**Folding agricultural sprayer drone**

**Who needs it and why**
- Rental firms that supply farms, orchards and golf courses. Customers change weekly, carry the drone in a pickup and handle it roughly.
- Damaged units must return to work from spare parts, without soldering.

**What it must do**
- Carry 20 L (20 kg) of spray liquid.
- Hover for 0.13 h (about 8 minutes) with a full tank, drawing at most 6.8 kW.
- Spray at least 4 L/min at 3 bar.
- Give the pilot a forward view, light at dusk and warning of obstacles ahead.

**Size and mass**
- At most 3 m over the rotor tips in flight.
- Folded, with spray gear fitted: at most 1.4 × 0.9 m in plan and 0.85 m high.
- 23 kg ready to fly with battery, tank empty.

**Handling**
- One person folds and opens it, changes the battery and takes out the tank for rinsing, all without tools.
- A damaged arm is exchanged with hand tools.

**Loads and environment**
- Nose-first landing at 2 g with a full tank.
- Outdoors, wet, 0 to 40 °C, in contact with spray chemicals.

**Must fit**
- The fleet's battery: 51.8 V, 22 Ah, 1,140 Wh, 7 kg; case 168 × 104 × 295 mm plus handle.
- Standard spray nozzles with G1/4 thread (ISO 228).

**Volume and cost**
- 500 a year.
- Works cost at most €3,500 without battery, with tooling spread over three years.

# The design

**1. What it has to lift**

The target is 23 kg plus 20 kg of liquid. My sum of the parts comes to about 26.4 kg empty, so I size at 46.4 kg: 455 N, or 114 N a rotor with four rotors. For gusts I want twice that. A 2 g landing puts 910 N on the skids.

**2. Four rotors, not six**

Inside 3 m over the tips, with 300 mm between discs, six rotors can be 800 mm across and sweep 3.0 m². Four can be 1,067 mm and sweep 3.6 m². Six would survive a motor failure, but they need two more arms, motors and controllers, which I don't expect the cost target to allow.

I take four folding 914 mm (36 inch) propellers, 1,800 mm apart diagonally. That gives 2,714 mm over the tips.

- **Thrust:** I estimate 110 N for 4.5 N m at 2,700 rpm, and 230 N at 3,900 rpm. Four give 920 N, twice the weight.
- **Motor:** 114 N needs 4.5 × 114/110 = 4.7 N m, against 5 lasting. Full speed needs 4.5 × (3,900/2,700)² = 9.4 N m, against 10 peak. On these estimates a direct-drive outrunner does this without a reducer, but both margins are under a tenth: torque and heat at 40 °C must be measured before release.
- **Power:** 4 × 4.7 N m × 288 rad/s = 5.4 kW at the shafts. If 80% of the battery's power arrives there, it gives 6.8 kW.

**3. A ring frame, so the tank lifts out**

A tank hung under a closed centre plate would have to come out downward between the skids. I use an open rectangle of beams instead. The tank drops in from above and rests its shoulders on the side beams. The battery stands upright behind it. The water sits about 80 mm ahead of the rotors' centre and moves the balance by 20 × 80/46.4 = 34 mm. With the rotors 657 mm fore and aft, that costs the front pair about 5% more thrust: 4.9 N m a motor, too near the lasting 5 to count as met. Twice their thrust is 2 × 120 = 240 N, which the 230 N at full speed misses. At 43 kg in all they'd need 4.6 N m and 223 N, so the weight must come down.

The beams are 70 × 20 × 1.5 mm box in 6063-T6. A rotor at full thrust, 460 mm out from the corner in each direction, puts 230 N × 0.46 m = 106 N m into each beam. At the screw holes (3,640 mm³) that is 29 MPa.

**4. Arms that fold sideways**

Folded down, a rear arm would reach 490 mm to its rotor and 124 mm more to its guard, from a frame only 441 mm above ground. So the pivots stand upright. The front pivots lie 236 mm from their corners and the rear ones 160 mm. The front arms therefore fold back on the outside and the rear arms forward on the inside. Spring clips hold them.

The arms are 50 × 47 mm carbon tube. At the corner's face a stub bears 230 N × 592 mm / 2,690 mm³ = 51 MPa. The same tube in aluminium would add about 0.6 kg.

**5. A lock without play**

An over-centre latch alone would leave the pivot's clearance in the flight load path. Here the arm's plug beds in a trough, and a threaded sleeve with a 12° cone wedges the two together. The sleeve carries the flight loads; the M6 pivot only guides. The price is ten turns an arm. I estimate 35 MPa in the nylon trough at full thrust, still to be tested.

**6. Folding blades**

At 3,900 rpm a 110 g blade with its centre of mass about 174 mm out pulls 0.11 × 0.174 × 408² = 3.2 kN. Each blade turns on a 10 mm shoulder bolt held at both ends, by a milled holder below and a 5 mm plate above.

**7. Spray under the rotors**

A separate boom would be one more thing to fold. Instead a fork under each motor carries two nozzles 324 mm apart, in the downwash. Eight nozzles at 0.6 L/min give 4.8 L/min at 3 bar. Two 5 L/min diaphragm pumps feed them through a flow meter.

**8. Current, hoses and arms that come off**

In loaded hover the motors draw 6.8 kW / 51.8 V = 131 A, and pumps and electronics about 7 A more, through a plug rated at 250 A lasting and 400 A peak, against 350 A at full thrust. The battery's leads and those to the rear arms run inside the beams. Hoses to the front arms run under the side beams. Each arm's power plug and hose union lie just inside its stub's mouth. The arm comes off with these two and the pivot bolt. A shock cord draws the slack into the tube when the arm opens.

**9. A nose that doesn't shake**

Camera, lamps and radar sit in front. On its 2 mm bracket alone, the radar would swing at about 40 Hz, and the rotors hover at 45 Hz. A stay back to the front beam braces its foot; the braced frequency has to be measured, and must lie clear of the rotors' range, from about 32 Hz in hover at 23 kg to 65 Hz at full speed.

**10. Processes at 500 a year**

- **Corner blocks, motor mounts, skid clamps:** sawn from their own extrusions, then drilled or milled. Milling them from solid would cost too much in machine time, and die-casting tools too much to recover at this number. The cost target decides this.
- **Plates and brackets:** 5052-H32, or 6061-T6 in the propeller hubs, laser-cut and bent where needed, with no tooling.
- **Hinge halves, hoods, guards and fork fittings:** moulded PA6-GF30. There are four or more of each in a drone, which should pay for the moulds. They need draft and even walls.
- **Tank:** rotomoulded HDPE, 3 mm, with rounded edges and blind pockets for its plungers.
- **Filler cap:** moulded plain, then threaded on a lathe, since an unscrewing mould doesn't pay.
- **Skids:** 25 × 1.5 mm 6061-T6 tube, bent soft and then aged.
- **Bought:** motors, controllers, blades, carbon tube, pumps, flow meter, nozzles, radar, plugs.

**Assembly**

1. Bond and screw beams to corner blocks, drawing leads in as they close.
2. Fit skids, rails, partition, battery floor, pumps, tank straps and arm rests.
3. Pin and clamp the stubs; hang sockets and hose unions in them.
4. Fit tray, radar and potted power board.
5. Lower the tank in; couple its two hoses.
6. Build the arms on the bench, then hang the rear pair first.
7. Fit canopy, propellers and battery.

**Service**

- **Battery:** pull its plug, turn the latch a quarter turn, lift.
- **Tank:** pull two plungers, part the dry-break coupling, lift.
- **Stub and hinge socket:** one bonded spare, clamped in the corner.

**Check against the brief**

| Target | Verdict |
|---|---|
| 20 L | Met: 30 L gross |
| 0.13 h full, at most 6.8 kW | Missed with the pumps on, else to be tested: 6.8 kW estimated, with no margin, and the pumps can add 0.3 kW; 6.8 kW × 0.13 h takes 78% of the battery; at 43 kg in all, the motors would need 6.8 × (43/46.4)^1.5 = 6.1 kW, or 6.4 kW with the pumps, still to be measured |
| 4 L/min at 3 bar | To be tested: the nozzles are rated for 4.8 L/min together and the pumps for 10, but the pumps' flow at 3 bar isn't proven |
| View, light, obstacle warning | View met: 120° camera; two 450 lm lamps and a radar are fitted, but whether they reach far enough ahead at 7 m/s has to be tested |
| 3 m over tips | Met: 2,714 mm |
| Folded 1.4 × 0.9 × 0.85 m | Met: about 1.26 × 0.81 × 0.73 m, with nozzles |
| 23 kg empty | Missed: about 26.4 kg estimated; at least 3.4 kg, and whatever the fuse and baffle add, must come out, first from the tank's spare volume, the corner blocks and the leads, and where the rest comes from has to be worked out |
| No tools for folding, battery, tank | Met by layout; handling to be tested |
| Arm exchange with hand tools | Met: pivot bolt, plug, union |
| Repair from spares, no soldering | Met for whole arms, skids and the electronics in the nose, which unplug or unscrew; a motor and its controller have no plug between them and are changed as a pair; a bent beam takes a whole new frame, as its joints are bonded |
| 2 g nose-first landing | To be tested: about 95 MPa in the skid's front bend |
| Wet, 0 to 40 °C, chemicals | To be tested: sealed plugs, potted electronics |
| Fleet battery, G1/4 nozzles | Nozzles met: G1/4 threads in the fork's elbows; the battery's 168 × 104 mm case fits the 170 × 105 mm bay, but latch and key need a slot and a groove in its back, and the socket a matching plug: the buyer must be asked whether the fleet's batteries have them |
| €3,500 | Not costed: parts, labour and tooling, spread over 3 × 500 = 1,500 drones, have to be priced before release |

**Weak spots**

- A quadcopter can't stay up on three rotors. The flight controller must cap its height at 10 m above take-off and its speed at 7 m/s, from which a fall carries 7 × √(2 × 10/9.81) = 10 m. It must keep the drone inside a boundary 30 m from people; the rest is for wind, sloping ground and a last push from the other rotors. These limits have to be set and tried before release.
- Forty turns of sleeve to lock the four arms, and forty to free them, are slow.
- There is no main fuse or wired stop; the battery plug isolates, and the transmitter stops the rotors from a distance. Protection against a short in the main leads is missed: a fuse at the battery's socket must carry the 350 A of full thrust and break whatever the battery gives into a short. That current, the fuse for it and the room for its holder have to be worked out.
- The tank has no baffles, so a part-filled load can surge: a calm load is missed. It needs a flexible one that rolls up to pass the 76 mm filler for rinsing. Its shape and its hold inside the tank have to be worked out, and flights with a half-full tank must show whether it calms the load enough.
- A full tank thrown backward at more than about 1.6 g may bend the partition behind it, so the drone must travel with its tank empty. A 2 mm partition would bear only about 0.7 g; this one is 3 mm thick, for 0.7 × (3/2)² = 1.6 g, and its glide pads are 3 mm instead of 4, so that the tank still slides in.
- The radar looks ahead only, not at the ground. Flights over sloping crops must show whether barometer and GNSS hold the height; if not, it needs a second radar that looks down.

The model that follows doesn't have the fuse, the baffle or the weight savings yet. I won't release it without fuse and baffle, or before its empty weight is down to 23 kg.

design.py (build123d, millimetres) builds the pieces and their assembly, and ends with product, the parts list, where each made piece names the folder of its shop programs. Its other words: bodies: what moves as one, the first standing still; joins: how the copies of a body hold; joints: a tree, each at 0 in the pose drawn; stops: copies that meet at the end of a range; cables: drawn only; order: each copy with the way it comes from, and how far; show: about six seconds of the product at work; carries: the load of its use; yearly: how many are made in a year; spec: the ratings, loads, sizes and flows of such a product; drives: what moves each axis; tools: tool points with their payload; balances: it walks, flies, swims or balances. Part 1 of 5:

FILE: design.py
"""Folding 20 litre spray quadcopter, drawn folded for transport. Nose toward -y, its left flank toward +x."""

import math
from functools import cache

from build123d import *


LOW = (Align.CENTER, Align.CENTER, Align.MIN)
HIGH = (Align.CENTER, Align.CENTER, Align.MAX)
SIDES = (1, -1)
CLEAR = {3: 3.4, 4: 4.5, 5: 5.5, 6: 6.6}  # clearance holes by thread
CLINCH_HOLE = {3: 4.2, 4: 5.4}  # for clinch nuts and standoffs, by thread
DRAFT = 1.0
CORE_DRAFT = 0.6
SHUT_OFF = 4  # where a mould's halves close on each other

# Frame
ARM_Z = 441
CORNER_X, CORNER_Y = 155, 197  # where the beams' centre lines meet
BEAM_W, BEAM_H, BEAM_WALL, BEAM_R = 20, 70, 1.5, 1
BEAM_GAP = 32  # from a corner's centre to the end of a beam
BEAM_TOP = ARM_Z + BEAM_H / 2
CORNER_H, CORNER_HALF, CORNER_FACE, CORNER_WALL = 66.6, 30, 58, 3
STUB_FROM, LAND, SHOULDER, SHOULDER_D, CORNER_PIN_X = 14, 11, 2, 44, 36  # the stub lies in two lands, against a shoulder
CORNER_SLIT, CORNER_PINCH_Z, CORNER_PINCH_THREAD = 3, -29.2, 18  # each land is slit below, and an M4 screw draws it onto the stub
SHAFT_WALL, COMB_T, EDGE_GUARD = (-12.5, 24), 6, (10, 1.5)  # a corner of the leads' shaft; the comb in its top, and the guard's size and thickness
SADDLE, SADDLE_BORE, SADDLE_Y = (12, 20, 2), 14, (0, -62)  # hold hose and leads under a side beam, 20 off the tank
TONGUE_W, TONGUE_END, TONGUE_RIBS, TONGUE_TIP = 16.6, 64, (41, 59), (2, 1)  # the tip's lead-in is so long and so deep
CORNER_WAY, CORNER_WAY_FLOOR, CORNER_WAY_R = 40, -12, 3  # forks the tongues, so that leads pass with their plugs on
BEAM_SCREW_Z = 26
BEAM_WAY, BEAM_WAY_Y = (50, 32), 22  # the leads' way out of a side beam
NUT_D, NUT_L, NUT_HEAD = 6, 10, (7, 0.5)  # rivet nut M4 with a small countersunk head
PIN_D, PIN_HOLE, PIN_THREAD = 6, 6.1, 14  # cross pins through the carbon tubes, tapped M4 at both ends
LEAD_IN = 0.8
PARTITION_Y, PARTITION_T, PARTITION_LIP, PARTITION_SCREW_Y, FENCE = 77, 3, 26, 62, (150, 26)  # the fence stands behind the tank, and bears it up to 1.6 g
SHEET = 2
RAIL_LEG, RAIL_X, RAIL_BOTTOM, RAIL_HOLES = 20, 85, 215, (15, 55)
RAIL_SCREW_X = CORNER_X - TONGUE_RIBS[1]
RAIL_L = BEAM_TOP - RAIL_BOTTOM
REAR_FACE = CORNER_Y - BEAM_W / 2
BAY_Y = (PARTITION_Y + REAR_FACE) / 2
FLOOR_Z, FLOOR_SKIRT = 248, 27
BATTERY = (168, 104, 295)
LATCH_R, LATCH_W, LATCH_T, LATCH_LIFT, LATCH_SLOT = 24, 24, 3, 0.8, 7
LATCH_LEVER, LATCH_RAMP, LATCH_STOP = 50, (6, 1.5), (-15.5, -5)  # the stop is a screw's head, 7 across
BAY_KEY, KEY_GROOVE = (66, 4), (12, 7)  # where the key stands and its spacer's length; its groove in the battery's back
CRADLE_PAD, PAD_SQUEEZE = (26, 14, 5), 1.5  # four pads carry the battery and press it up against its latch with 15 N more
BATTERY_Z = FLOOR_Z + CRADLE_PAD[2] - PAD_SQUEEZE
BAR_H, BAR_Z, GLIDE = 26, 277, (150, 14, 2.5)
SOCKET_X, SOCKET, SOCKET_SCREW, POLE = 119, (22, 46), 29, 11

# Skids: corners of the centre line as (y, z), front to rear
SKID_D, SKID_WALL, SKID_R, SKID_X, SKID_TOP = 25, 1.5, 50, 261, 390
SKID_PATH = [(-120, SKID_TOP), (-227, SKID_TOP), (-366, 142), (-250, SKID_D / 2), (303, SKID_D / 2), (400, 64), (216, SKID_TOP), (120, SKID_TOP)]
SKID_LEAN = math.degrees(math.atan2(SKID_X - CORNER_X, SKID_TOP - SKID_D / 2))
SKID_HOLE = 5.3
CLAMP_Y = CORNER_Y - sum(TONGUE_RIBS) / 2
CLAMP_L, CLAMP_WALL, CLAMP_FLAT, CLAMP_TOP, CLAMP_PLAY = 32, 3, 16, 37, 0.3

# Arms: x runs outward along the arm
WHEELBASE_ARM = 650.5  # corner to rotor; the rotors stand 1,230 x 1,314 apart, 1,800 diagonally
TUBE_D, TUBE_WALL = 50, 1.5
FRONT_PIVOT, REAR_PIVOT = 236, 160  # from the corner
FRONT_FOLD, REAR_FOLD = 128.5, 135.5
PIVOT_Y, PIVOT_D = 33, 6.1
ROOT_W, ROOT_L, ROOT_SCREW = 70, 40, (26, 22)
ROOT_CELL = (14.4, 5.6)
STUB_FLATS, STUB_L, STUB_SEAT, STUB_MOUTH = 58, 102, 24, 13
COLLAR_D, COLLAR_X = 62, -6
NOSE_L, NOSE_BORE = 50, 41  # the trough's wall is 5.6 thick; where it meets the ears' gussets it bears 15 MPa in hover and 35 at full thrust
CONE_D, CONE_ANGLE, CONE_RINGS = 60, 12, ((11.5, 14.5), (17, 19.5))  # trough and plug each carry half of the sleeve's seat; its size at the sleeve's mouth
THREAD_D, THREAD_PITCH, THREAD_CREST, THREAD_PLAY = 56, 4, 1.4, 0.3  # trapezoidal, 30 degrees
STUB_SCREWS, MAST_X, MAST_SEAT, INSERT_D = (-45, -93), -72, 34, 9
EAR_R, EAR_IN, EAR_OUT = 10, 20.8, 26.4
EAR_DENT = ((-27, 17.5), (43, 17), 4.6)  # place, and size and depth from the socket's flat; it evens the wall where an ear joins the socket
GUSSET_TOE = (12.5, -0.3)  # each ear runs out into the trough's edge in one round sweep, which ends here
PIVOT_WASHER_D, DISC_H = 18, 1.8  # disc springs keep 1,400 N on the bushes' flanges: 2.6 N m of friction
BUSH_D, BUSH_L, BUSH_FLANGE = 8, 8, (12, 1)
WASHER_T = 1.6
PLUG_D, PLUG_NOSE, PLUG_MOUTH, PLUG_END, SPIGOT_END = 47, 12, 32, 70, 134
SLEEVE_D, SLEEVE_FROM, SLEEVE_L, SLEEVE_LIP, SLEEVE_RELIEF, SLEEVE_TURNS = 64, 13, 66, 7, 6, 10
SLEEVE_GROOVE = (54.2, 4)  # diameter and width for its O-ring, squeezed 15%
TUBE_CHAMFER = 0.6  # leads the O-ring and the clamps on
JACK, JACK_X, JACK_Z, JACK_EYE = (24, 12, 22), -59, 10.7, (9.2, 4)  # the arm's socket hangs above a stub's outer cross pin, its hose union below, each by an eye
JACK_PLUG_L, JACK_POLE, UNION_D, UNION_L, UNION_X = 20, 6, 12, 34, -55
POWER_D, CORE_D, PAIR_D, ARM_HOSE_D = 12, 5.5, 3, 6  # a heavy lead; and in an arm its two loose cores, its throttle pair and its hose
TIE_X, CORE_Y, ARM_HOSE_Y, CORD_Y, CORD_D = -250, (-1, -6.6), 5.5, 11, 3  # where the shock cord takes them, from the rotor's axis, and their lanes in the tube

# Motor mount and drive: from the rotor's axis, on the arm's centre line
MOUNT_L, MOUNT_W, MOUNT_TOP, MOUNT_DECK, MOUNT_SIDE = 100, 80, 33, 3, 28
LUG_W, LUG_Z, SLIT = 30, -38, 2
LUG_WINDOW, LUG_WINDOW_R = (62, 16), 4.5  # lightens the lug between its two screws
CLAMP_SCREW_X, CLAMP_SCREW_Z = 36, -32
WINDOWS, WINDOW_W, WINDOW_R, WINDOW_Z = (-30, 0, 30), 20, 4.5, (-14, 17)
DECK_WINDOW, DECK_WINDOW_R = (60, 36), 6
LOCATOR_X = 45  # two cross pins; the outer one also holds the end guard
MOTOR_SCREW = (22, 34)
TUBE_END = 56
PLATE_T = 3
MOTOR_Z = MOUNT_TOP + PLATE_T
MOTOR_D, BASE_D, BASE_H, BELL_FROM, BELL_TOP, HUB_D, HUB_TOP = 110, 106, 22, 23, 54, 32, 70
BELL_VENTS, BELL_VENT = 16, (16, 3.5)  # round the bell's rim
STATOR_D, STATOR_H, STATOR_Z, SLOTS, MAGNETS = 100, 15, 28, 36, 42  # size 10015
SHAFT_D, BEARING_D, BEARING_W, BEARING_Z = 12, 28, 8, (10, 38)  # 6001
HOLDER_W, HOLDER_T, HOLDER_BLOCK, HOLDER_R, HOLDER_SCREW, HOLDER_PILOT = 26, 8, 18, 4, 8, 10
BLADE_PIVOT, ROOT_T, ROOT_R, PROP_D = 38, 13, 16, 914
HOLDER_GAP, HOLDER_BLEND, HOLDER_PLATE_T = 8, 10, 5
THRUST_WASHER, BLADE_BUSH = (10.2, 30, 1.5), (12, 12)  # the washers take the blade's flap moment, 23 N m at most, at 9 MPa; the bush its pull at 22
BLADE_Z = HOLDER_T + THRUST_WASHER[2] + ROOT_T / 2
HOLDER_H = HOLDER_T + 2 * THRUST_WASHER[2] + ROOT_T
BOLT_D, BOLT_SHANK_D, BOLT_HEAD_D, BOLT_HEAD_H, BOLT_THREAD_L, BOLT_KEY = 10, 9.96, 17, 3.5, 10.6, 4
NUT_SEAT_D, NUT_SEAT = 19, 3  # sunk, so that a folded front blade passes under the nuts, which are only drawn snug, to 200 N
BOLT_RELIEF, BOLT_SOCKET = (4.6, 2), (4.1, 4.5)  # diameter and length
# 36 x 11 inch blade: distance from its bolt, chord, pitch angle, thickness, drop, camber in hundredths of the chord.
# A pair lifts 110 N at 2,700 rpm for 4.5 N m, and 230 N at 3,900. With its level, thick neck a blade bears 50 and 70 MPa at most
BLADE_ROWS = [(6, 28, 0, 12.6, 0, 0), (24, 34, 1, 12.6, 0, 0), (50, 47, 12, 11, -1, 1), (85, 68, 17, 8, -1, 3), (130, 75, 15, 5.8, 2, 4), (190, 68, 11, 4.4, 12, 4.5),
              (270, 54, 8, 3.2, 24, 4.5), (340, 44, 6.5, 2.6, 26, 4.5), (395, 32, 5.5, 2, 26, 4), (PROP_D / 2 - BLADE_PIVOT, 14, 5, 1.2, 26, 3)]
BLADE_SPLAY = {"front": (-4, 3), "rear": (-15, -15)}  # of the outer and inner folded blade, away from the body
BLADE_SWING = 108  # from straight until the root meets the holder
ESC_X, ESC, ESC_SCREW, ESC_INLET = -122, (88, 46, 34), (48, 17), -92
ESC_FOOT, FIN_H, FIN_W, FIN_PITCH, FINS, HOOD_SCREW = (104, 3), 16, 40, 5, 13, 39
HOOD_VENT = (66, 32)  # lets the rotor's wash down between the fins and out under the skirts: 1.5 W/K for 45 W
HOOD_FROM, HOOD_TO, HOOD_HALF, HOOD_SKIRT, HOOD_EAVES, HOOD_TOP, HOOD_WALL, HOOD_LIP = -184, -58, 33, 22, 62, 76, 2, 12
GUARD_END, GUARD_W, GUARD_TOP = 124, 36, 55
GUARD_CHIN, GUARD_BEVEL = 103, 8  # the chin ends short of the front stub, which a folded rear arm comes up to
HOSE_EXIT, TUBE_WAY_D = -97, 28
CLIP_W, CLIP_MOUTH, CLIP_H, CLIP_LIP, CLIP_FOOT = 25, 38, 31, 8, 16
ARM_CLIP_T, REST_CLIP_T = 1, 1.2  # they hold with 50 and 90 N: the front arm to the rear one up to 3 g, and both to the frame up to 2 g
BRACKET_W, BRACKET_LEG, BRACKET_TOE = 20, 34, 51  # carries the clip on a front motor mount
REST_Y, REST_SCREW, REST_TIP = 20, 13, 24

# Nozzle hangers: z from the arm's centre line
PIPE_D, PIPE_WALL, FITTING_D, PIPE_SEAT = 16, 1, 20.5, 14
HEAD_FLANGE, HEAD_L, HEAD_SCREW, HEAD_THREAD, HEAD_PORT = (42, 32, 4), 40, (15, 11.5), 8, (17, 13)
HEAD_RIB = (2.4, 22)  # the three gussets under the flange: thickness and depth
FORK_Z, FORK_HALF, FORK_SLOPE = -143, 162, 11
TEE_UP, TEE_OUT, ELBOW_OUT, ELBOW_DOWN = 26, 30, 26, 26
ELBOW_Z = FORK_Z - FORK_HALF * math.tan(math.radians(FORK_SLOPE))
BOOM_L = round(FORK_HALF / math.cos(math.radians(FORK_SLOPE)) - TEE_OUT - ELBOW_OUT + 2 * PIPE_SEAT, 1)
STEM_FROM = FORK_Z + TEE_UP - PIPE_SEAT
STEM_L = LUG_Z - HEAD_L + PIPE_SEAT - STEM_FROM
G14, G18 = 13.16, 9.73  # ISO 228 pipe threads
NOZZLE_BODY_L, NOZZLE_CAP_L, NOZZLE_BAYONET = 41, 31, 10

# Tank
TANK_WALL, TANK_R, TANK_COVE, TANK_BOTTOM, TANK_SHOULDER, TANK_TOP = 3, 10, 3, 133, 636, 659
WELL_PLAN = [(102, -181.5), (128, -155.5), (128, -24), (100, 4)]
TOP_PLAN = [(94, -220), (164, -163), (164, 0), (110, 69.5)]  # 30 litres gross for a 20 litre fill
SPINE_PLAN = [(55, -220), (84, -172), (84, 24), (30, 69.5)]  # carries neck and handle
LEDGE_PLAN, LEDGE_Z, LEDGE_R = [(47, -227), (47, -180)], 638, 6  # stands out under the neck, over the canopy's rim
CHANNEL_W, CHANNEL_DEPTH, CHANNEL_TOP, CHANNEL_SLOPE = 38, 4, 440, 35  # runs up the middle of each flank of the well, and stiffens it
NECK_AT, NECK_TILT, NECK_D, NECK_H, NECK_COVE, MOUTH_D = (0, -158, 663), 20, 92, 50, 1, 76
NECK_PITCH, NECK_RIDGE, NECK_CREST, NECK_TURNS, NECK_THREAD_FROM, CAP_PLAY = 6, 1.8, 2, 2, 27, 0.4
CAP_D, CAP_H, CAP_WALL, CAP_RELIEF, CAP_LEAD_IN, GASKET_T, GASKET_SQUEEZE = 105, 28, 3, 6, 2, 3, 0.5
CAP_LOBES, CAP_NOTCH_R, CAP_NOTCH = 8, 36, 2.5  # shallow, so that the skirt's wall stays even
VENT_D, VENT_SKIRT, VENT_HOLES, VENT_HOLE_D, VENT_HOLE_R = 6, 20, 6, 2.5, 6.5  # the vent valve's stem and skirt, and the air holes under the skirt
HANDLE_W, HANDLE = 32, [(-92, 640), (-92, 732), (46, 732), (58, 640)]
HANDLE_HOLE = [(-62, 670), (-66, 706), (22, 706), (28, 670)]
STRAP_Y, STRAP_TOP, STRAP_W, STRAP_T, STRAP_FLARE = -75, 505, 36, 3, (16, 30)  # the flare's length and angle lead the tank in
PLUNGER_THREAD, PLUNGER_PIN, PLUNGER_STROKE = 12, 8, 8  # M12 x 1
POCKET, TANK_LIFT = (14, 30, 10), 580  # high, long and deep, for a plunger's pin; the lift that frees the tank
FOOT_W, FOOT_H, FOOT_FLANGE, FOOT_INSET = 44, 55, 20, 6
TANK_GLIDE, FENCE_GLIDE, GLIDE_X = (50, 14, 4), (50, 14, 3), (62, 36)  # before and behind the tank; the front ones stand 1.8 above the screws' heads, and all leave it 1.5 of play
TANK_BAR = 0.1  # the tank is vented: its head of water at 2 g
SUMP_Y, SUMP_D, SUMP_FLOOR_D, SUMP_DEPTH = -90, 140, 60, 10
OUTLET_D, OUTLET_FLANGE, STRAINER, COUPLING_Z, COUPLING_L, G34 = 36, (48, 4), (34, 21), -11, 34, 26.44
HOSE_D, SUCTION_D, PUSH_IN = 8, 12, 12  # the hoses and how deep they go into their push-in ports
PUMP_X, PUMP_Z, PUMP_PORT, METER_Z = 56, 240, 57, 372

# Canopy: corners of its facets on the +x side
BROW, CHEEK, CHIN, JAW = (100, -340, 510), (166, -298, 517), (126, -292, 352), (152, -269, 347)
CROWN, TEMPLE, JOWL = (97, -227, 611), (173, -167, 579), (168, -262, 398)  # the sides lean 3 degrees, for the mould's shut-off
CANOPY_WALL, CANOPY_BULGE, RECESS_DEPTH = 2.5, 7, 7
RECESS = [(93, 494), (114, 365)]  # half width and height of its top and bottom edges
STUB_NOTCH = [(-167, 580), (-186, 483), (-263, 480), (-265, 392), (-272, 340)]
CANOPY_SCREWS, CANOPY_SCREW_Z = (-276, -242), 498
POD_W, POD_H, POD_D, POD_Y, POD_Z, POD_LAMP, POD_SCREW = 100, 50, 17, -323, 440, 30, (15, 16)
LENS_D, POD_WAY_D = 20, 10
LAMP_THREAD, LAMP_STUD, SINK_D, SINK_L, CAMERA_BACK = 12, 12.5, 32, 17.5, 1.4
PANEL_PLAN, PANEL_RISE = [(40, -300), (52, -276), (104, -276), (124, -252), (150, -180)], 0.8  # the roof's rear panel stands proud of the rest
SCOOP, SCOOP_Y = (80, 1.5), (-236, -266)  # width and depth at its rear; it fades out toward the front
SEAL_H, SEAL_DROP, SEAL_GRIP, SEAL_REACH = 10, 4.5, 4, 11  # under the whole rim that meets the tank, squeezed 35%

# Electronics
TRAY_Z, TRAY_T, TRAY_HALF, TRAY_FRONT, TRAY_BACK_H, TRAY_LIP = 403, 3, 104, -286, 71, 12
DECK_Z, DECK_Y, DECK_FLANGE, DECK_LIP, DECK_WAY = 476, (-286, -228), 32, (300, 12), (122, 24)  # the lip's length and depth; x and size of a pump lead's hole
WEB_X, WEB_Y, WEB_SCREW_Y = 85, (-280, -218), (-271, -236)  # the two cheeks that brace tray and deck; their top and bottom flanges lie between these y
WEB_WAY_Y, WEB_WAY_D = -232, 24
BOARD, BOARD_R, BOARD_Y, BOARD_SCREW, BOARD_LIFT = (160, 60, 3.2), 4, -256, (74, 24), 8
CAPACITORS, CAPACITOR_D, SURGE_DIODE, DIODE_ROOM = [(-27.5, 19), (-27.5, 4.5)], 12.5, (0, -0.3), (9.6, 6.4, 2.6)
POTTING = (1.5, 3, 5)  # potting round the board's edge, under it and over it
ARM_SOCKETS = [(52, 14), (-52, 14), (52, -14), (-52, -14)]
MAIN_SOCKET, PUMP_SOCKETS, MODULE_SOCKET, SIGNAL_SOCKET = (0, 15), [(24, -22), (-24, -22)], (0, -22), (28, 23)
MAIN_PLUG, ARM_PLUG, ACCESSORY_PLUG, SIGNAL_PLUG = (35, 22, 28), (24, 12, 28), (16, 5.4, 16), (19, 5.4, 14)
# x, y and hole of each plug's pins: plus, minus, signal, signal ground. None but the signal plug fits its holes when turned round: the main plug has six pins a pole, and a peg
MAIN_POLE = 10.5
MAIN_PINS = (*[(s * MAIN_POLE + x, y, 3.3) for s in SIDES for x in (2.9, -2.9) for y in (0, 5.8, -5.8)], (0, 7, 2.5))
ARM_PINS = ((6, 0, 4.6), (-6, 0, 4.6), (0, 3.8, 1), (0, -1, 1))
ACCESSORY_PINS = ((-5.3, 0, 2), (-0.3, 0, 2), (4.5, 1.2, 0.8), (4.5, -1.2, 0.8))
SIGNAL_PINS = tuple((2 * n - 7, 0, 0.8) for n in range(8))
FUSE_D, FUSE_H, FUSE_PINS = 12.5, 38, tuple((x, y, 1.35) for y in (3.81, -3.81) for x in (2.54, -2.54))  # Schurter FPG4 holder for 5 x 20 fuses
FUSES = [(x + ACCESSORY_PINS[0][0], -11.5) for x, _ in (*PUMP_SOCKETS, MODULE_SOCKET)]
FLIGHT_CONTROLLER, POWER_MODULE, RADIO = (72, 30, 24, 8), (36, 44, 16, 6), (36, 44, 16, 5)  # with the number of sockets
MODULE_Y, MODULE_X, PAD_T = -251, 59, 2
RADAR, RADAR_TILT, RADAR_Z, RADAR_SCREW = (70, 27, 93), 7, 297, (16, 28)
RADAR_BRACKET_W, RADAR_BRACKET_Y, STAY_W = 68, -258, (42, 16)  # the stay's width at the radar and at the beam


def tan(degrees):
    return math.tan(math.radians(degrees))


def polar(length, degrees):
    return length * math.cos(math.radians(degrees)), length * math.sin(math.radians(degrees))


def mirrored(half):
    """A plan outline from its +x half."""
    return [*half, *[(-x, y) for x, y in reversed(half)]]


def four(a, b):
    return [(i * a, j * b) for i in SIDES for j in SIDES]


def facing(origin, way):
    """A place whose z axis points along way: for screws, holes and plugs."""
    return Plane(origin, z_dir=way).location


def turned(profile, axis=Axis.Z):
    """A solid of revolution from (radius, length) corners, about Z or X."""
    with BuildPart() as p:
        with BuildSketch(Plane.XZ if axis == Axis.Z else Plane.XY):
            Polygon(*(profile if axis == Axis.Z else [(b, a) for a, b in profile]), align=None)
        revolve(axis=axis)
    return p.part


def along_tube(radius, start, end):
    return turned([(0, start), (radius, start), (radius, end), (0, end)], Axis.X)


def drill(places, d, depth):
    """Holes in the part being built, each from its place down the place's z axis."""
    add([at * Solid.make_cylinder(d / 2, depth, Plane((0, 0, -depth))) for at in places], mode=Mode.SUBTRACT)


def half_turns(section, pitch, numbers):
    """Stretches of a right-hand thread about z from its (radius, z) section; number n starts n half turns up from +x, so even ones lie at +y."""
    with BuildPart() as p:
        with BuildLine() as path:
            Helix(pitch, pitch / 2, section[0][0])
        with BuildSketch(Plane.XZ):
            Polygon(*section, align=None)
        sweep(path=path.wire(), is_frenet=True)
    return [Pos(0, 0, n * pitch / 2) * Rot(0, 0, n * 180) * p.part for n in numbers]


def tooth(*steps):
    """A thread's section from (radius, width) steps, inside to outside."""
    return [*[(r, -w / 2) for r, w in steps], *[(r, w / 2) for r, w in reversed(steps)]]


def folded(plane, line, width, thick=SHEET):
    """Sheet along a line of corners on its mid-surface, bent at each to an inner radius of its thickness, width wide about the plane."""
    with BuildPart() as p:
        with BuildSketch(plane):
            with BuildLine():
                FilletPolyline(*line, radius=1.5 * thick)
                offset(amount=thick / 2, side=Side.BOTH, kind=Kind.ARC)
            make_face()
            for end, inner in ((line[0], line[1]), (line[-1], line[-2])):
                way = Vector(end) - Vector(inner)
                with Locations(Location(end, math.degrees(math.atan2(way.Y, way.X)))):
                    Rectangle(thick, 1.5 * thick, align=(Align.MIN, Align.CENTER), mode=Mode.SUBTRACT)
        extrude(amount=width / 2, both=True)
    return p.part


# Standard parts

@cache
def button_screw(d, length):
    head, high, key = {3: (5.7, 1.65, 2), 4: (7.6, 2.2, 2.5), 5: (9.5, 2.75, 3), 6: (10.5, 3.3, 4)}[d]
    with BuildPart() as p:
        with BuildSketch(Plane.XZ):
            with BuildLine():
                Polyline((0.2 * head, high), (0, high), (0, -length), (0.39 * d, -length), (d / 2, 0.11 * d - length), (d / 2, 0), (head / 2, 0), (head / 2, 0.15 * high))
                RadiusArc((head / 2, 0.15 * high), (0.2 * head, high), -0.55 * head)
            make_face()
        revolve(axis=Axis.Z)
        with BuildSketch(Plane.XY.offset(high)):
            RegularPolygon(key / 2, 6, major_radius=False)
        extrude(amount=-0.6 * high, mode=Mode.SUBTRACT)
    return p.part


@cache
def cap_screw(d, length):
    head, key = {3: (5.5, 2.5), 4: (7, 3), 5: (8.5, 4), 6: (10, 5)}[d]
    with BuildPart() as p:
        add(turned([(0, -length), (0.39 * d, -length), (d / 2, 0.11 * d - length), (d / 2, 0), (head / 2, 0), (head / 2, 0.9 * d), (0.45 * head, d), (0, d)]))
        with BuildSketch(Plane.XY.offset(d)):
            RegularPolygon(key / 2, 6, major_radius=False)
        extrude(amount=-0.55 * d, mode=Mode.SUBTRACT)
    return p.part


@cache
def tapping_screw():
    """2.9 x 9.5 pan head."""
    return turned([(0, -9.5), (0.3, -9.5), (1.45, -7.2), (1.45, 0), (2.75, 0), (2.75, 1.4), (1.8, 2.4), (0, 2.4)])


@cache
def lock_nut(d):
    flats, body, high = {4: (7, 3.2, 5), 5: (8, 4.7, 6.2), 6: (10, 5.2, 7)}[d]
    with BuildPart() as p:
        with BuildSketch():
            RegularPolygon(flats / 2, 6, major_radius=False)
        extrude(amount=body)
        with Locations((0, 0, body)):
            Cone(0.47 * flats, 0.4 * flats, high - body, align=LOW)
        Cylinder(d / 2, high, align=LOW, mode=Mode.SUBTRACT)
    return p.part


@cache
def ring(bore, outside, high):
    with BuildPart() as p:
        with BuildSketch():
            Circle(outside / 2)
            Circle(bore / 2, mode=Mode.SUBTRACT)
        extrude(amount=high)
    return p.part


def countersink(d, hole):
    """The room of a 90 degree countersink in a face at z = 0."""
    return turned([(0, 0), (d / 2, 0), (hole / 2, (hole - d) / 2), (0, (hole - d) / 2)])


@cache
def make_rivet_nut():
    """Open rivet nut M4, flush in its countersink; the bulge that setting raises is left out."""
    return turned([(2, 0), (NUT_HEAD[0] / 2, 0), (NUT_D / 2, -NUT_HEAD[1]), (NUT_D / 2, -NUT_L), (2, -NUT_L)])


def nut_seats(places):
    """Holes for rivet nuts in the beam being built."""
    drill(places, NUT_D, BEAM_WALL)
    add([at * countersink(NUT_HEAD[0], NUT_D) for at in places], mode=Mode.SUBTRACT)


@cache
def cross_pin(length):
    """A round spacer from z = 0 down. Its two screws tighten on its ends, so the tube that it crosses isn't crushed."""
    r = PIN_D / 2
    return turned([(2, 0), (r - 0.3, 0), (r, -0.3), (r, 0.3 - length), (r - 0.3, -length), (2, -length), (2, PIN_THREAD - length), (0, PIN_THREAD - length), (0, -PIN_THREAD), (2, -PIN_THREAD)])


@cache
def make_mast_insert():
    """Knurled brass insert M8."""
    return turned([(4, 0), (INSERT_D / 2, 0), (INSERT_D / 2, -8), (4, -8)])


@cache
def o_ring(bore, cord):
    with BuildPart() as p:
        Torus((bore + cord) / 2, cord / 2)
    return p.part


@cache
def make_disc_springs():
    """Two nested, as pressed."""
    return turned([(3.1, DISC_H - 1.6), (PIVOT_WASHER_D / 2, 0), (PIVOT_WASHER_D / 2, 1.6), (3.1, DISC_H)])


@cache
def grommet(hole, wall, lining=2):
    """For a wall from z = 0 down; its inner lip folds to pass the hole."""
    r = hole / 2
    return turned([(r - lining, 1), (r - lining + 0.5, 1.5), (r + 1.5, 1.5), (r + 2.5, 0), (r, 0), (r, -wall), (r + 0.8, -wall), (r - 0.2, -wall - 1.5), (r - lining, -wall - 1.5)])


@cache
def make_beam_grommet():
    """For the slot in a side beam's wall, from z = 0 down."""
    with BuildPart() as p:
        for grow, z, high in ((5, 0, 1.5), (0, -BEAM_WALL, BEAM_WALL), (1.4, -BEAM_WALL - 1, 1)):
            with BuildSketch(Plane.XY.offset(z)):
                SlotOverall(BEAM_WAY[0] + grow, BEAM_WAY[1] + grow)
                SlotOverall(BEAM_WAY[0] - 3, BEAM_WAY[1] - 3, mode=Mode.SUBTRACT)
            extrude(amount=high)
    return p.part


# Frame

def box_beam(plane, length):
    with BuildPart() as p:
        with BuildSketch(plane):
            RectangleRounded(BEAM_W, BEAM_H, BEAM_R)
            Rectangle(BEAM_W - 2 * BEAM_WALL, BEAM_H - 2 * BEAM_WALL, mode=Mode.SUBTRACT)
        extrude(amount=length / 2, both=True)
    return p.part


SIDE_L, CROSS_L = 2 * (CORNER_Y - BEAM_GAP), 2 * (CORNER_X - BEAM_GAP)
SIDE_SCREWS = [facing((i * BEAM_W / 2, y, z), (i, 0, 0)) for i in SIDES for rib in TONGUE_RIBS for y, z in four(CORNER_Y - rib, BEAM_SCREW_Z)]
SIDE_NUTS = [facing((i * BEAM_W / 2, y, j * BEAM_SCREW_Z), (i, 0, 0)) for i, y in ((1, STRAP_Y), (-1, PARTITION_SCREW_Y), (1, REST_Y + REST_SCREW)) for j in SIDES]
SIDE_WAY = Plane((-BEAM_W / 2, BEAM_WAY_Y, 0), x_dir=(0, 1, 0), z_dir=(-1, 0, 0))
RAIL_SCREWS = [facing((x, -BEAM_W / 2, z), (0, -1, 0)) for x, z in four(RAIL_SCREW_X, BEAM_SCREW_Z)]  # these also hold the tray or the rear rails
CROSS_SCREWS = [facing((x, j * BEAM_W / 2, z), (0, j, 0)) for j, rib in ((1, 0), (1, 1), (-1, 0)) for x, z in four(CORNER_X - TONGUE_RIBS[rib], BEAM_SCREW_Z)]
LATCH_NUTS = [Pos(0, 0, BEAM_H / 2), Pos(*LATCH_STOP, BEAM_H / 2)]
KEY_NUT = facing((BAY_KEY[0], -BEAM_W / 2, -BEAM_SCREW_Z), (0, -1, 0))


@cache
def make_side_beam():
    with BuildPart() as p:
        add(box_beam(Plane.XZ, SIDE_L))
        drill(SIDE_SCREWS, CLEAR[4], BEAM_WALL)
        nut_seats(SIDE_NUTS)
        with BuildSketch(SIDE_WAY):
            SlotOverall(*BEAM_WAY)
        extrude(amount=-BEAM_WALL, mode=Mode.SUBTRACT)
    return p.part


@cache
def make_cross_beam():
    with BuildPart() as p:
        add(box_beam(Plane.YZ, CROSS_L))
        drill(CROSS_SCREWS + RAIL_SCREWS, CLEAR[4], BEAM_WALL)
        nut_seats([*LATCH_NUTS, KEY_NUT])
    return p.part


TONGUES = [Rot(0, 0, s * 135) for s in SIDES]
CORNER_TAPS = [at * facing((rib, TONGUE_W / 2, j * BEAM_SCREW_Z), (0, 1, 0)) for at in TONGUES for rib in TONGUE_RIBS for j in SIDES]
CORNER_PINS = [facing((CORNER_PIN_X, s * CORNER_HALF, 0), (0, s, 0)) for s in SIDES]
CORNER_PINCHES = [facing((x, CORNER_HALF, CORNER_PINCH_Z), (0, 1, 0)) for x in (STUB_FROM + (LAND - SHOULDER) / 2, CORNER_FACE - LAND / 2)]
CORNER_PINCH_TAPS = [at * facing((0, 0, -2 * CORNER_HALF), (0, 0, -1)) for at in CORNER_PINCHES]
ROOT_TAPS = [facing((CORNER_FACE, y, z), (1, 0, 0)) for y, z in four(*ROOT_SCREW)]
SEAT_D, COLLAR_BORE = TUBE_D + 0.15, TUBE_D + 0.1  # a bond line, and a clamp's bore
SHAFT = [(STUB_FROM - SHOULDER, CORNER_HALF - CORNER_WALL), (-4, CORNER_HALF - CORNER_WALL), SHAFT_WALL, (-SHAFT_WALL[1], -SHAFT_WALL[0])]
FORK_EDGE = (SHAFT_WALL[1] - SHAFT_WALL[0]) / math.sqrt(2)  # along a tongue, from the corner's centre to the shaft's wall


def both_sides(half):
    return [*half, *[(x, -y) for x, y in reversed(half)]]


@cache
def corner_section():
    """A hollow extrusion. Two straight walls take the arm's moment from the stub's lands to the tongues, and a cross wall ties the tongues' roots:
    70 MPa at most at full thrust. The shaft between is the leads' way."""
    def on_tongue(points):
        return [((-a + b) / math.sqrt(2), (a + b) / math.sqrt(2)) for a, b in points]

    t, w, inner, (tip_l, tip_d) = TONGUE_W / 2, BEAM_W / 2, CORNER_HALF - CORNER_WALL, TONGUE_TIP
    tongue = [(BEAM_GAP, w), (BEAM_GAP, t), (TONGUE_END - tip_l, t), (TONGUE_END, t - tip_d)]
    with BuildSketch() as s:
        Polygon(*both_sides([(CORNER_FACE, CORNER_HALF), (0, CORNER_HALF), *on_tongue([*tongue, *[(a, -b) for a, b in reversed(tongue)]])]), align=None)
        with BuildSketch(mode=Mode.SUBTRACT):
            Polygon(*both_sides(SHAFT), align=None)
            Polygon(*both_sides([(CORNER_FACE - LAND, inner), (STUB_FROM + LAND, inner)]), align=None)
            fillet(vertices(), 3)
        with Locations(*[at * Pos(sum(TONGUE_RIBS) / 2, 0) for at in TONGUES]):
            RectangleRounded(10, TONGUE_W - 5, 2, mode=Mode.SUBTRACT)
    return s.sketch


@cache
def make_corner_block():
    face = facing((CORNER_FACE, 0, 0), (1, 0, 0))
    with BuildPart() as p:
        extrude(corner_section(), amount=CORNER_H / 2, both=True)
        for at in TONGUES:
            with BuildSketch(Plane(at * Plane.XZ.location)):
                for s in SIDES:
                    Polygon((TONGUE_END - TONGUE_TIP[0], s * CORNER_H / 2), (TONGUE_END, s * CORNER_H / 2), (TONGUE_END, s * (CORNER_H / 2 - TONGUE_TIP[1])), align=None)
            extrude(amount=BEAM_W / 2, both=True, mode=Mode.SUBTRACT)
        with BuildSketch(Plane.XZ):
            with Locations((CORNER_WAY_FLOOR, 0)):
                RectangleRounded(TONGUE_END, CORNER_WAY, CORNER_WAY_R, align=(Align.MAX, Align.CENTER))
        extrude(amount=TONGUE_END, both=True, mode=Mode.SUBTRACT)
        drill([face], COLLAR_BORE, CORNER_FACE - STUB_FROM)
        drill([face], SHOULDER_D, CORNER_FACE - STUB_FROM + SHOULDER)
        add(face * countersink(COLLAR_BORE + 2 * LEAD_IN, COLLAR_BORE), mode=Mode.SUBTRACT)
        Box(CORNER_FACE, CORNER_SLIT, CORNER_H, align=(Align.MIN, Align.CENTER, Align.MAX), mode=Mode.SUBTRACT)
        drill(CORNER_PINCHES, CLEAR[4], 2 * CORNER_HALF - CORNER_PINCH_THREAD)
        drill(CORNER_PINCH_TAPS, 4, CORNER_PINCH_THREAD)
        drill(CORNER_PINS, PIN_HOLE, CORNER_WALL)
        drill(CORNER_TAPS, 4, TONGUE_W)
        drill(ROOT_TAPS, 4, LAND + 2)
    return p.part


COMB_LEADS, COMB_AERIALS = [(-7.2, 9.3), (3.2, -1.1), (-7.5, -14), (-10, -14.3)], (7, 8.5)  # where the heavy leads and the antennas' leads pass the comb
COMB_GRIP = 0.2  # on the leads and in the shaft


@cache
def comb_section():
    with BuildSketch() as s:
        Polygon(*both_sides(SHAFT), align=None)
        fillet(vertices(), 3)
        offset(amount=COMB_GRIP)
        with BuildSketch(mode=Mode.SUBTRACT):
            Polygon(*COMB_LEADS[::-1], align=None)
            offset(amount=POWER_D / 2 - COMB_GRIP)
            SlotCenterPoint((Vector(COMB_LEADS[1]) + COMB_AERIALS) / 2, COMB_AERIALS, 6)
    return s.sketch


@cache
def make_lead_comb():
    """Grips the heavy leads in the top of a front corner's shaft, and keeps them 3 mm or more off its edges; turned over, it serves the other side.
    The knife cut from its rim, by which it is put round them, is left out."""
    with BuildPart() as p:
        extrude(comb_section(), amount=COMB_T / 2, both=True)
    return p.part


@cache
def make_edge_guard():
    """An angle with a round heel. It covers the top edge of a fork, which lies along y; the metal is at +x and +z."""
    size, thick = EDGE_GUARD
    with BuildPart() as p:
        with BuildSketch(Plane.XZ):
            Polygon((-thick, -thick), (size, -thick), (size, 0), (0, 0), (0, size / 2), (-thick, size / 2), align=None)
            fillet(vertices().sort_by_distance((-thick, -thick, 0))[0], 2 * thick)
        extrude(amount=size / 2, both=True)
    return p.part


SADDLE_EYE = SADDLE[2] + SADDLE_BORE / 2


@cache
def make_cable_saddle():
    """A bonded foot on z = 0 with its cable tie drawn shut; the bundle runs along y."""
    with BuildPart() as p:
        Box(*SADDLE, align=LOW)
        with BuildSketch(Plane.XZ):
            with Locations((0, SADDLE_EYE)):
                Circle(SADDLE_BORE / 2 + 1.2)
                Circle(SADDLE_BORE / 2 - 0.1, mode=Mode.SUBTRACT)
        extrude(amount=2.4, both=True)
    return p.part


@cache
def make_stub_root():
    """Collars the longer front stub on its corner; drawn along z, from its face down."""
    with BuildPart() as p:
        with BuildSketch():
            RectangleRounded(ROOT_W - 1.5, ROOT_W - 1.5, 10)
        extrude(amount=-ROOT_L, taper=-DRAFT)
        with BuildSketch(Plane.XY.offset(-ROOT_L)):
            RectangleRounded(ROOT_W - 5.5, ROOT_W - 5.5, 4)
            Circle(TUBE_D / 2 + 3, mode=Mode.SUBTRACT)
            with Locations(*four(ROOT_SCREW[1], ROOT_SCREW[0] - 1)):  # each screw runs in a hollow rib between collar and wall
                SlotOverall(*[size + 4.4 for size in ROOT_CELL], rotation=90, mode=Mode.SUBTRACT)
                SlotOverall(*ROOT_CELL, rotation=90)
        extrude(amount=ROOT_L - 3, taper=CORE_DRAFT, mode=Mode.SUBTRACT)
        Cone(SEAT_D / 2 + ROOT_L * tan(CORE_DRAFT), SEAT_D / 2, ROOT_L, align=HIGH, mode=Mode.SUBTRACT)
        add(countersink(SEAT_D + 2 * LEAD_IN, SEAT_D), mode=Mode.SUBTRACT)
        drill([Pos(x, y) for x, y in four(*ROOT_SCREW[::-1])], CLEAR[4], 3)
    return p.part


PARTITION_HALF = CORNER_X - BEAM_W / 2


@cache
def make_partition():
    """Parts the tank bay from the battery bay; its rear face lies at y = 0."""
    x, y = PARTITION_HALF - PARTITION_T / 2, -PARTITION_T / 2
    with BuildPart() as p:
        add(folded(Plane.XY, [(-x, -PARTITION_LIP), (-x, y), (x, y), (x, -PARTITION_LIP)], BEAM_H + 2 * FENCE[1], PARTITION_T))
        with BuildSketch(Plane.XZ):
            Polygon(*mirrored([(CORNER_X, -BEAM_H / 2), (CORNER_X, BEAM_H / 2), (FENCE[0] / 2, BEAM_H / 2), (FENCE[0] / 2 - 12, BEAM_H / 2 + FENCE[1])]), align=None)
        extrude(amount=PARTITION_LIP, mode=Mode.INTERSECT)
        drill([facing((x, 0, z), (0, 1, 0)) for x, z in four(RAIL_SCREW_X, BEAM_SCREW_Z)], CLEAR[4], PARTITION_T)
        drill([facing((i * PARTITION_HALF, PARTITION_SCREW_Y - PARTITION_Y, z), (i, 0, 0)) for i, z in four(1, BEAM_SCREW_Z)], CLEAR[4], PARTITION_T)
        with BuildSketch(Plane.XZ):
            with GridLocations(2 * SOCKET_X, 1, 2, 1):
                RectangleRounded(SOCKET[0] + 1, SOCKET[1] + 1, 3)
            with Locations((0, -4)):
                with GridLocations(56, 1, 3, 1):
                    RectangleRounded(46, 42, 10)
        extrude(amount=PARTITION_T, mode=Mode.SUBTRACT)
        drill([facing((x, 0, z), (0, 1, 0)) for x, z in four(SOCKET_X, SOCKET_SCREW)], CLEAR[3], PARTITION_T)
    return p.part


RAIL_DRILLINGS = [facing(at, way) for z in (*RAIL_HOLES, *[ARM_Z + s * BEAM_SCREW_Z - RAIL_BOTTOM for s in SIDES])
                  for at, way in (((RAIL_SCREW_X - RAIL_X, 0, z), (0, -1, 0)), ((0, RAIL_SCREW_X - RAIL_X, z), (-1, 0, 0)))]


@cache
def make_battery_rail():
    """Drilled alike in both legs, so that one piece fits all four corners."""
    with BuildPart() as p:
        with BuildSketch():
            Rectangle(RAIL_LEG, SHEET, align=Align.MIN)
            Rectangle(SHEET, RAIL_LEG, align=Align.MIN)
        extrude(amount=RAIL_L)
        drill(RAIL_DRILLINGS, CLEAR[4], SHEET)
    return p.part


FLOOR_SCREW_Y = (REAR_FACE - PARTITION_Y) / 2 - (RAIL_SCREW_X - RAIL_X)
FLOOR_SCREW_Z = RAIL_BOTTOM + RAIL_HOLES[0] - FLOOR_Z
FLOOR_W = REAR_FACE - PARTITION_Y - 2


@cache
def make_battery_floor():
    x, z = RAIL_X - SHEET / 2, -SHEET / 2
    with BuildPart() as p:
        add(folded(Plane.XZ, [(-x, -FLOOR_SKIRT), (-x, z), (x, z), (x, -FLOOR_SKIRT)], FLOOR_W))
        drill([facing((i * RAIL_X, y, FLOOR_SCREW_Z), (i, 0, 0)) for i, y in four(1, FLOOR_SCREW_Y)], CLEAR[4], SHEET)
        with BuildSketch():
            with Locations((38, 0), (-38, 0)):
                RectangleRounded(56, 68, 10)
        extrude(amount=-SHEET, mode=Mode.SUBTRACT)
    return p.part


PUMP_SCREWS = [(s * PUMP_X + a, PUMP_Z + 45 + b) for s in SIDES for a, b in four(20, 25)]
METER_SCREWS = [(s * 20, METER_Z) for s in SIDES]
PUMP_PLATE_SCREWS = [(s * RAIL_SCREW_X, RAIL_BOTTOM + h) for s in SIDES for h in RAIL_HOLES]


@cache
def make_pump_plate():
    """Drawn flat: y is the height above the floor."""
    with BuildPart() as p:
        with BuildSketch():
            Polygon(*mirrored([(RAIL_X + RAIL_LEG, RAIL_BOTTOM + 5), (RAIL_X + RAIL_LEG, 322), (70, 322), (32, METER_Z + 12)]), align=None)
            fillet(vertices(), 5)
            with Locations(*PUMP_SCREWS, *METER_SCREWS, *PUMP_PLATE_SCREWS):
                Circle(CLEAR[4] / 2, mode=Mode.SUBTRACT)
            with Locations((0, 296)):
                RectangleRounded(48, 110, 12, mode=Mode.SUBTRACT)
            with Locations((PUMP_X, PUMP_Z + 2), (-PUMP_X, PUMP_Z + 2)):
                RectangleRounded(48, 20, 6, mode=Mode.SUBTRACT)
        extrude(amount=SHEET)
    return p.part


BAR_SCREWS = [(s * RAIL_SCREW_X, RAIL_BOTTOM + RAIL_HOLES[1]) for s in SIDES]


@cache
def make_cradle_bar():
    """Ties the rear rails and keeps the battery's foot from swinging back; drawn flat, y is the height above the floor."""
    with BuildPart() as p:
        with BuildSketch():
            with Locations((0, BAR_Z)):
                RectangleRounded(2 * (RAIL_X + RAIL_LEG), BAR_H, 4)
            with Locations(*BAR_SCREWS):
                Circle(CLEAR[4] / 2, mode=Mode.SUBTRACT)
        extrude(amount=SHEET)
    return p.part


@cache
def make_thumb_screw():
    """DIN 464 M4 x 12."""
    return turned([(0, -12), (1.6, -12), (2, -11.6), (2, 0), (4, 0), (4, 6), (7.6, 6), (8, 6.4), (8, 9.1), (7.6, 9.5), (0, 9.5)])


@cache
def make_battery_latch():
    """Its nose swings into the slot in the battery's back and draws the battery down on a ramp. The two edges of its notch meet the stop, shut and a quarter turn open."""
    half, shut, opened = LATCH_W / 2, LATCH_STOP[0] + 3.5, LATCH_STOP[1] + 3.5
    with BuildPart() as p:
        with BuildSketch():
            Polygon((shut, -LATCH_R), (half, -LATCH_R), (half, LATCH_LEVER), (opened, LATCH_LEVER), (opened, half), (-8, 9), (shut, 0), align=None)
            fillet([v for v in vertices() if v.Y in (-LATCH_R, LATCH_LEVER)], 6)
            Circle(CLEAR[4] / 2, mode=Mode.SUBTRACT)
        extrude(amount=LATCH_T)
        with BuildSketch(Plane.XZ):
            Polygon((shut, 0), (shut + LATCH_RAMP[0], 0), (shut, LATCH_RAMP[1]), align=None)
        extrude(amount=LATCH_R, both=True, mode=Mode.SUBTRACT)
    return p.part


# Skids

def skid_corners():
    """The centre line in the skid's own plane x = 0, with the runner on z = 0."""
    return [(0, y, (z - SKID_D / 2) / math.cos(math.radians(SKID_LEAN))) for y, z in SKID_PATH]


SKID_PINS = [facing((SKID_D / 2, s * CLAMP_Y, skid_corners()[0][2]), (1, 0, 0)) for s in SIDES]


@cache
def make_skid():
    with BuildPart() as p:
        with BuildLine(Plane.YZ) as path:
            FilletPolyline(*[c[1:] for c in skid_corners()], radius=SKID_R)
        with BuildSketch(Plane(skid_corners()[0], z_dir=(0, -1, 0))):
            Circle(SKID_D / 2)
            Circle(SKID_D / 2 - SKID_WALL, mode=Mode.SUBTRACT)
        sweep(path=path.wire())
        drill(SKID_PINS, SKID_HOLE, SKID_D)
    return p.part


@cache
def make_skid_plug():
    """Its soft fins are 0.8 larger than the tube's bore."""
    r = SKID_D / 2 - SKID_WALL
    fins = [corner for z in (-12, -8, -4) for corner in ((r - 2, z - 1), (r + 0.4, z), (r + 0.4, z + 1), (r - 2, z + 1))]
    return turned([(0, -13), *fins, (r - 2, 0), (SKID_D / 2, 0), (SKID_D / 2, 2), (r, 3), (0, 3)])


CLAMP_BORE = SKID_D + 0.3  # bond line: epoxy takes up the play, the cross bolt the load; a skid is changed with its clamps
CLAMP_PIN = Rot(0, -SKID_LEAN, 0) * facing((CLAMP_FLAT, 0, 0), (1, 0, 0))
CLAMP_HOLES = [facing((BEAM_W / 2 + CLAMP_WALL, CORNER_Y - rib - CLAMP_Y, ARM_Z - SKID_TOP - BEAM_SCREW_Z), (1, 0, 0)) for rib in TONGUE_RIBS]


@cache
def clamp_section():
    """An eye for the skid, with flats square to its bolt, and two cheeks that take the beam."""
    seat, half = ARM_Z - BEAM_H / 2 - SKID_TOP, (BEAM_W + CLAMP_PLAY) / 2
    with BuildSketch() as s:
        RegularPolygon(CLAMP_FLAT, 8, major_radius=False, rotation=22.5 + SKID_LEAN)
        Rectangle(BEAM_W + 2 * CLAMP_WALL, CLAMP_TOP, align=(Align.CENTER, Align.MIN))
        Polygon(*mirrored([(half, seat), (half, CLAMP_TOP - 3), (half + 1.2, CLAMP_TOP)]), align=None, mode=Mode.SUBTRACT)
        Circle(CLAMP_BORE / 2, mode=Mode.SUBTRACT)
    return s.sketch


@cache
def make_skid_clamp():
    with BuildPart() as p:
        extrude(Plane.XZ * clamp_section(), amount=CLAMP_L / 2, both=True)
        drill([CLAMP_PIN], SKID_HOLE, 2 * CLAMP_FLAT)
        drill(CLAMP_HOLES, CLEAR[4], BEAM_W + 2 * CLAMP_WALL)
    return p.part


# Arm hinge. Both halves have their origin on the arm's axis beside the pivot; turned over, they serve the other hand.

STUB_PINS = [facing((x, s * CORNER_HALF, 0), (0, s, 0)) for x in STUB_SCREWS for s in SIDES]
MAST_SEATS = [facing((MAST_X, 0, s * MAST_SEAT), (0, 0, s)) for s in SIDES]
STUB_SEAT_MOUTH = SEAT_D / 2 + (STUB_L - STUB_SEAT) * tan(CORE_DRAFT)
STUB_BORE = [(STUB_SEAT_MOUTH + LEAD_IN, -STUB_L), (STUB_SEAT_MOUTH, LEAD_IN - STUB_L), (SEAT_D / 2, -STUB_SEAT), (TUBE_D / 2 - TUBE_WALL, -STUB_SEAT), (TUBE_D / 2 - 1.8, -STUB_MOUTH - 2.5),
             (NOSE_BORE / 2, -STUB_MOUTH)]
NOSE_ROOM = [(NOSE_BORE / 2, -STUB_MOUTH), (NOSE_BORE / 2 + (NOSE_L + STUB_MOUTH) * tan(CORE_DRAFT), NOSE_L)]
ALONG_X = Rot(0, 90, 0)
THREAD_ROOT, FLANK = THREAD_D / 2 - THREAD_PITCH / 2, 15
ROOT_WIDTH = THREAD_CREST + THREAD_PITCH * tan(FLANK)
EAR_FROM, EAR_HEEL, PIVOT_CORE = -42, -3, 7.2
GUSSET_R = (GUSSET_TOE[0] ** 2 + (PIVOT_Y - GUSSET_TOE[1]) ** 2 - EAR_R ** 2) / (2 * (PIVOT_Y - GUSSET_TOE[1] + EAR_R))  # it touches the ear's round end

GUSSET_AT = (GUSSET_TOE[0], GUSSET_TOE[1] + GUSSET_R)


def cone_radius(x):
    return CONE_D / 2 - (x - SLEEVE_FROM) * tan(CONE_ANGLE)


def cone_rings(root):
    """The sleeve's seat: two rings that stand on the radius root."""
    return [turned([(root, a - 0.5), (cone_radius(a), a), (cone_radius(b), b), (root, b + 0.5)], Axis.X) for a, b in CONE_RINGS]


@cache
def hinge_socket_moulding():
    """The fixed half: an eight-sided socket for the stub, two ears, and a threaded trough that the arm swings into."""
    root, waist, flat, edge = THREAD_ROOT + 0.1, THREAD_D / 2 - 0.3, STUB_FLATS / 2, STUB_FLATS / 2 * tan(22.5)
    collar = [(root, 1 - STUB_MOUTH), (root, COLLAR_X - 1.4), (COLLAR_D / 2, COLLAR_X - 1.2), (COLLAR_D / 2, COLLAR_X + 1.2), (root, COLLAR_X + 1.4)]
    meet = math.degrees(math.atan2(GUSSET_AT[1] - PIVOT_Y, GUSSET_AT[0]))
    with BuildPart() as p:
        with BuildSketch(Plane.YZ.offset(-STUB_L)):
            Polygon(*mirrored([(edge, -flat), (flat, -edge), (flat + edge * tan(DRAFT), 0), (flat, edge), (edge, flat)]), align=None)
        extrude(amount=STUB_L - STUB_SEAT + 2)
        add(turned([(0, -STUB_L), (flat + 3, -STUB_L), (flat + 3, -STUB_SEAT - 8), (waist, 2 - STUB_SEAT), (0, 2 - STUB_SEAT)], Axis.X), mode=Mode.INTERSECT)
        add([turned([(0, 2 - STUB_SEAT), (waist, 2 - STUB_SEAT), *collar, (root, NOSE_L - LEAD_IN), (root - LEAD_IN, NOSE_L), (0, NOSE_L)], Axis.X), *cone_rings(root - 0.5)])
        with Locations((-STUB_MOUTH, 0, 0)):
            Box(100, 50, 80, align=(Align.MIN, Align.MIN, Align.CENTER), mode=Mode.SUBTRACT)
        ribs = [n for n in range(-1, NOSE_L // 2 - 1, 2) if not CONE_RINGS[0][0] - 2 < 2 * n < CONE_RINGS[1][1] + 2]
        add([ALONG_X * rib for rib in half_turns(tooth((THREAD_ROOT - 0.4, ROOT_WIDTH + 0.8 * tan(FLANK)), (THREAD_D / 2, THREAD_CREST)), THREAD_PITCH, ribs)])
        with BuildPart() as ear:
            with BuildSketch(Plane.XY.offset(EAR_IN)):
                with BuildLine():
                    Polyline(Vector(polar(EAR_R, 120)) + (0, PIVOT_Y), (EAR_FROM, 19), (EAR_FROM, EAR_HEEL), (GUSSET_TOE[0], EAR_HEEL), GUSSET_TOE)
                    CenterArc(GUSSET_AT, GUSSET_R, 180 + meet, 90 - meet)
                    CenterArc((0, PIVOT_Y), EAR_R, meet, 120 - meet)
                make_face()
            extrude(amount=EAR_OUT - EAR_IN, dir=(0, 0, 1), taper=DRAFT)
        mirror(ear.part, about=Plane.XY)
        for s in SIDES:
            with BuildSketch(Plane.XY.offset(s * STUB_FLATS / 2)):
                with Locations(EAR_DENT[0]):
                    SlotOverall(*EAR_DENT[1])
            extrude(amount=-s * EAR_DENT[2], taper=45, mode=Mode.SUBTRACT)
        with Locations(*MAST_SEATS):
            Cone(8.2, 7.6, 9, align=HIGH)
        with Locations(*STUB_PINS):
            Cone(8, 4.2, 2, align=HIGH)
        add(turned([(0, -STUB_L), *STUB_BORE, NOSE_ROOM[1], (0, NOSE_L)], Axis.X), mode=Mode.SUBTRACT)
        with Locations(*MAST_SEATS):
            Cone(3.7, 3.9, 12, align=HIGH, mode=Mode.SUBTRACT)
    return p.part


@cache
def make_hinge_socket():
    with BuildPart() as p:
        add(hinge_socket_moulding())
        drill([Pos(0, PIVOT_Y, EAR_OUT)], PIVOT_D, 2 * EAR_OUT)
        drill(STUB_PINS, PIN_HOLE, 8)
        drill(MAST_SEATS, INSERT_D, 12)
    return p.part


LUG_HALF = EAR_IN - BUSH_FLANGE[1]
SPIGOT_D = TUBE_D - 2 * TUBE_WALL - 0.15
PLUG_BORE = [(PLUG_MOUTH / 2, -PLUG_NOSE), (PLUG_MOUTH / 2 + 0.6, 0), (PLUG_MOUTH / 2 + 1.2, NOSE_L - 1), (20.1, NOSE_L + 3), (20.1 + (SPIGOT_END - NOSE_L - 3) * tan(CORE_DRAFT), SPIGOT_END)]
LUG_R, LUG_FOOT, LUG_WALL, BED_PLAY, CLAMP_GAP = 7.4, 11.2, 4.2, 0.02, 0.5
LUG_FACES = [facing((0, PIVOT_Y, 0), (0, 0, s)) for s in SIDES]
ARM_SCREW_X = SLEEVE_FROM + SLEEVE_L + SLEEVE_TURNS * THREAD_PITCH + 3.9  # their heads stop the opened sleeve
ARM_SCREWS = [facing((ARM_SCREW_X, s * TUBE_D / 2, 0), (0, s, 0)) for s in SIDES]
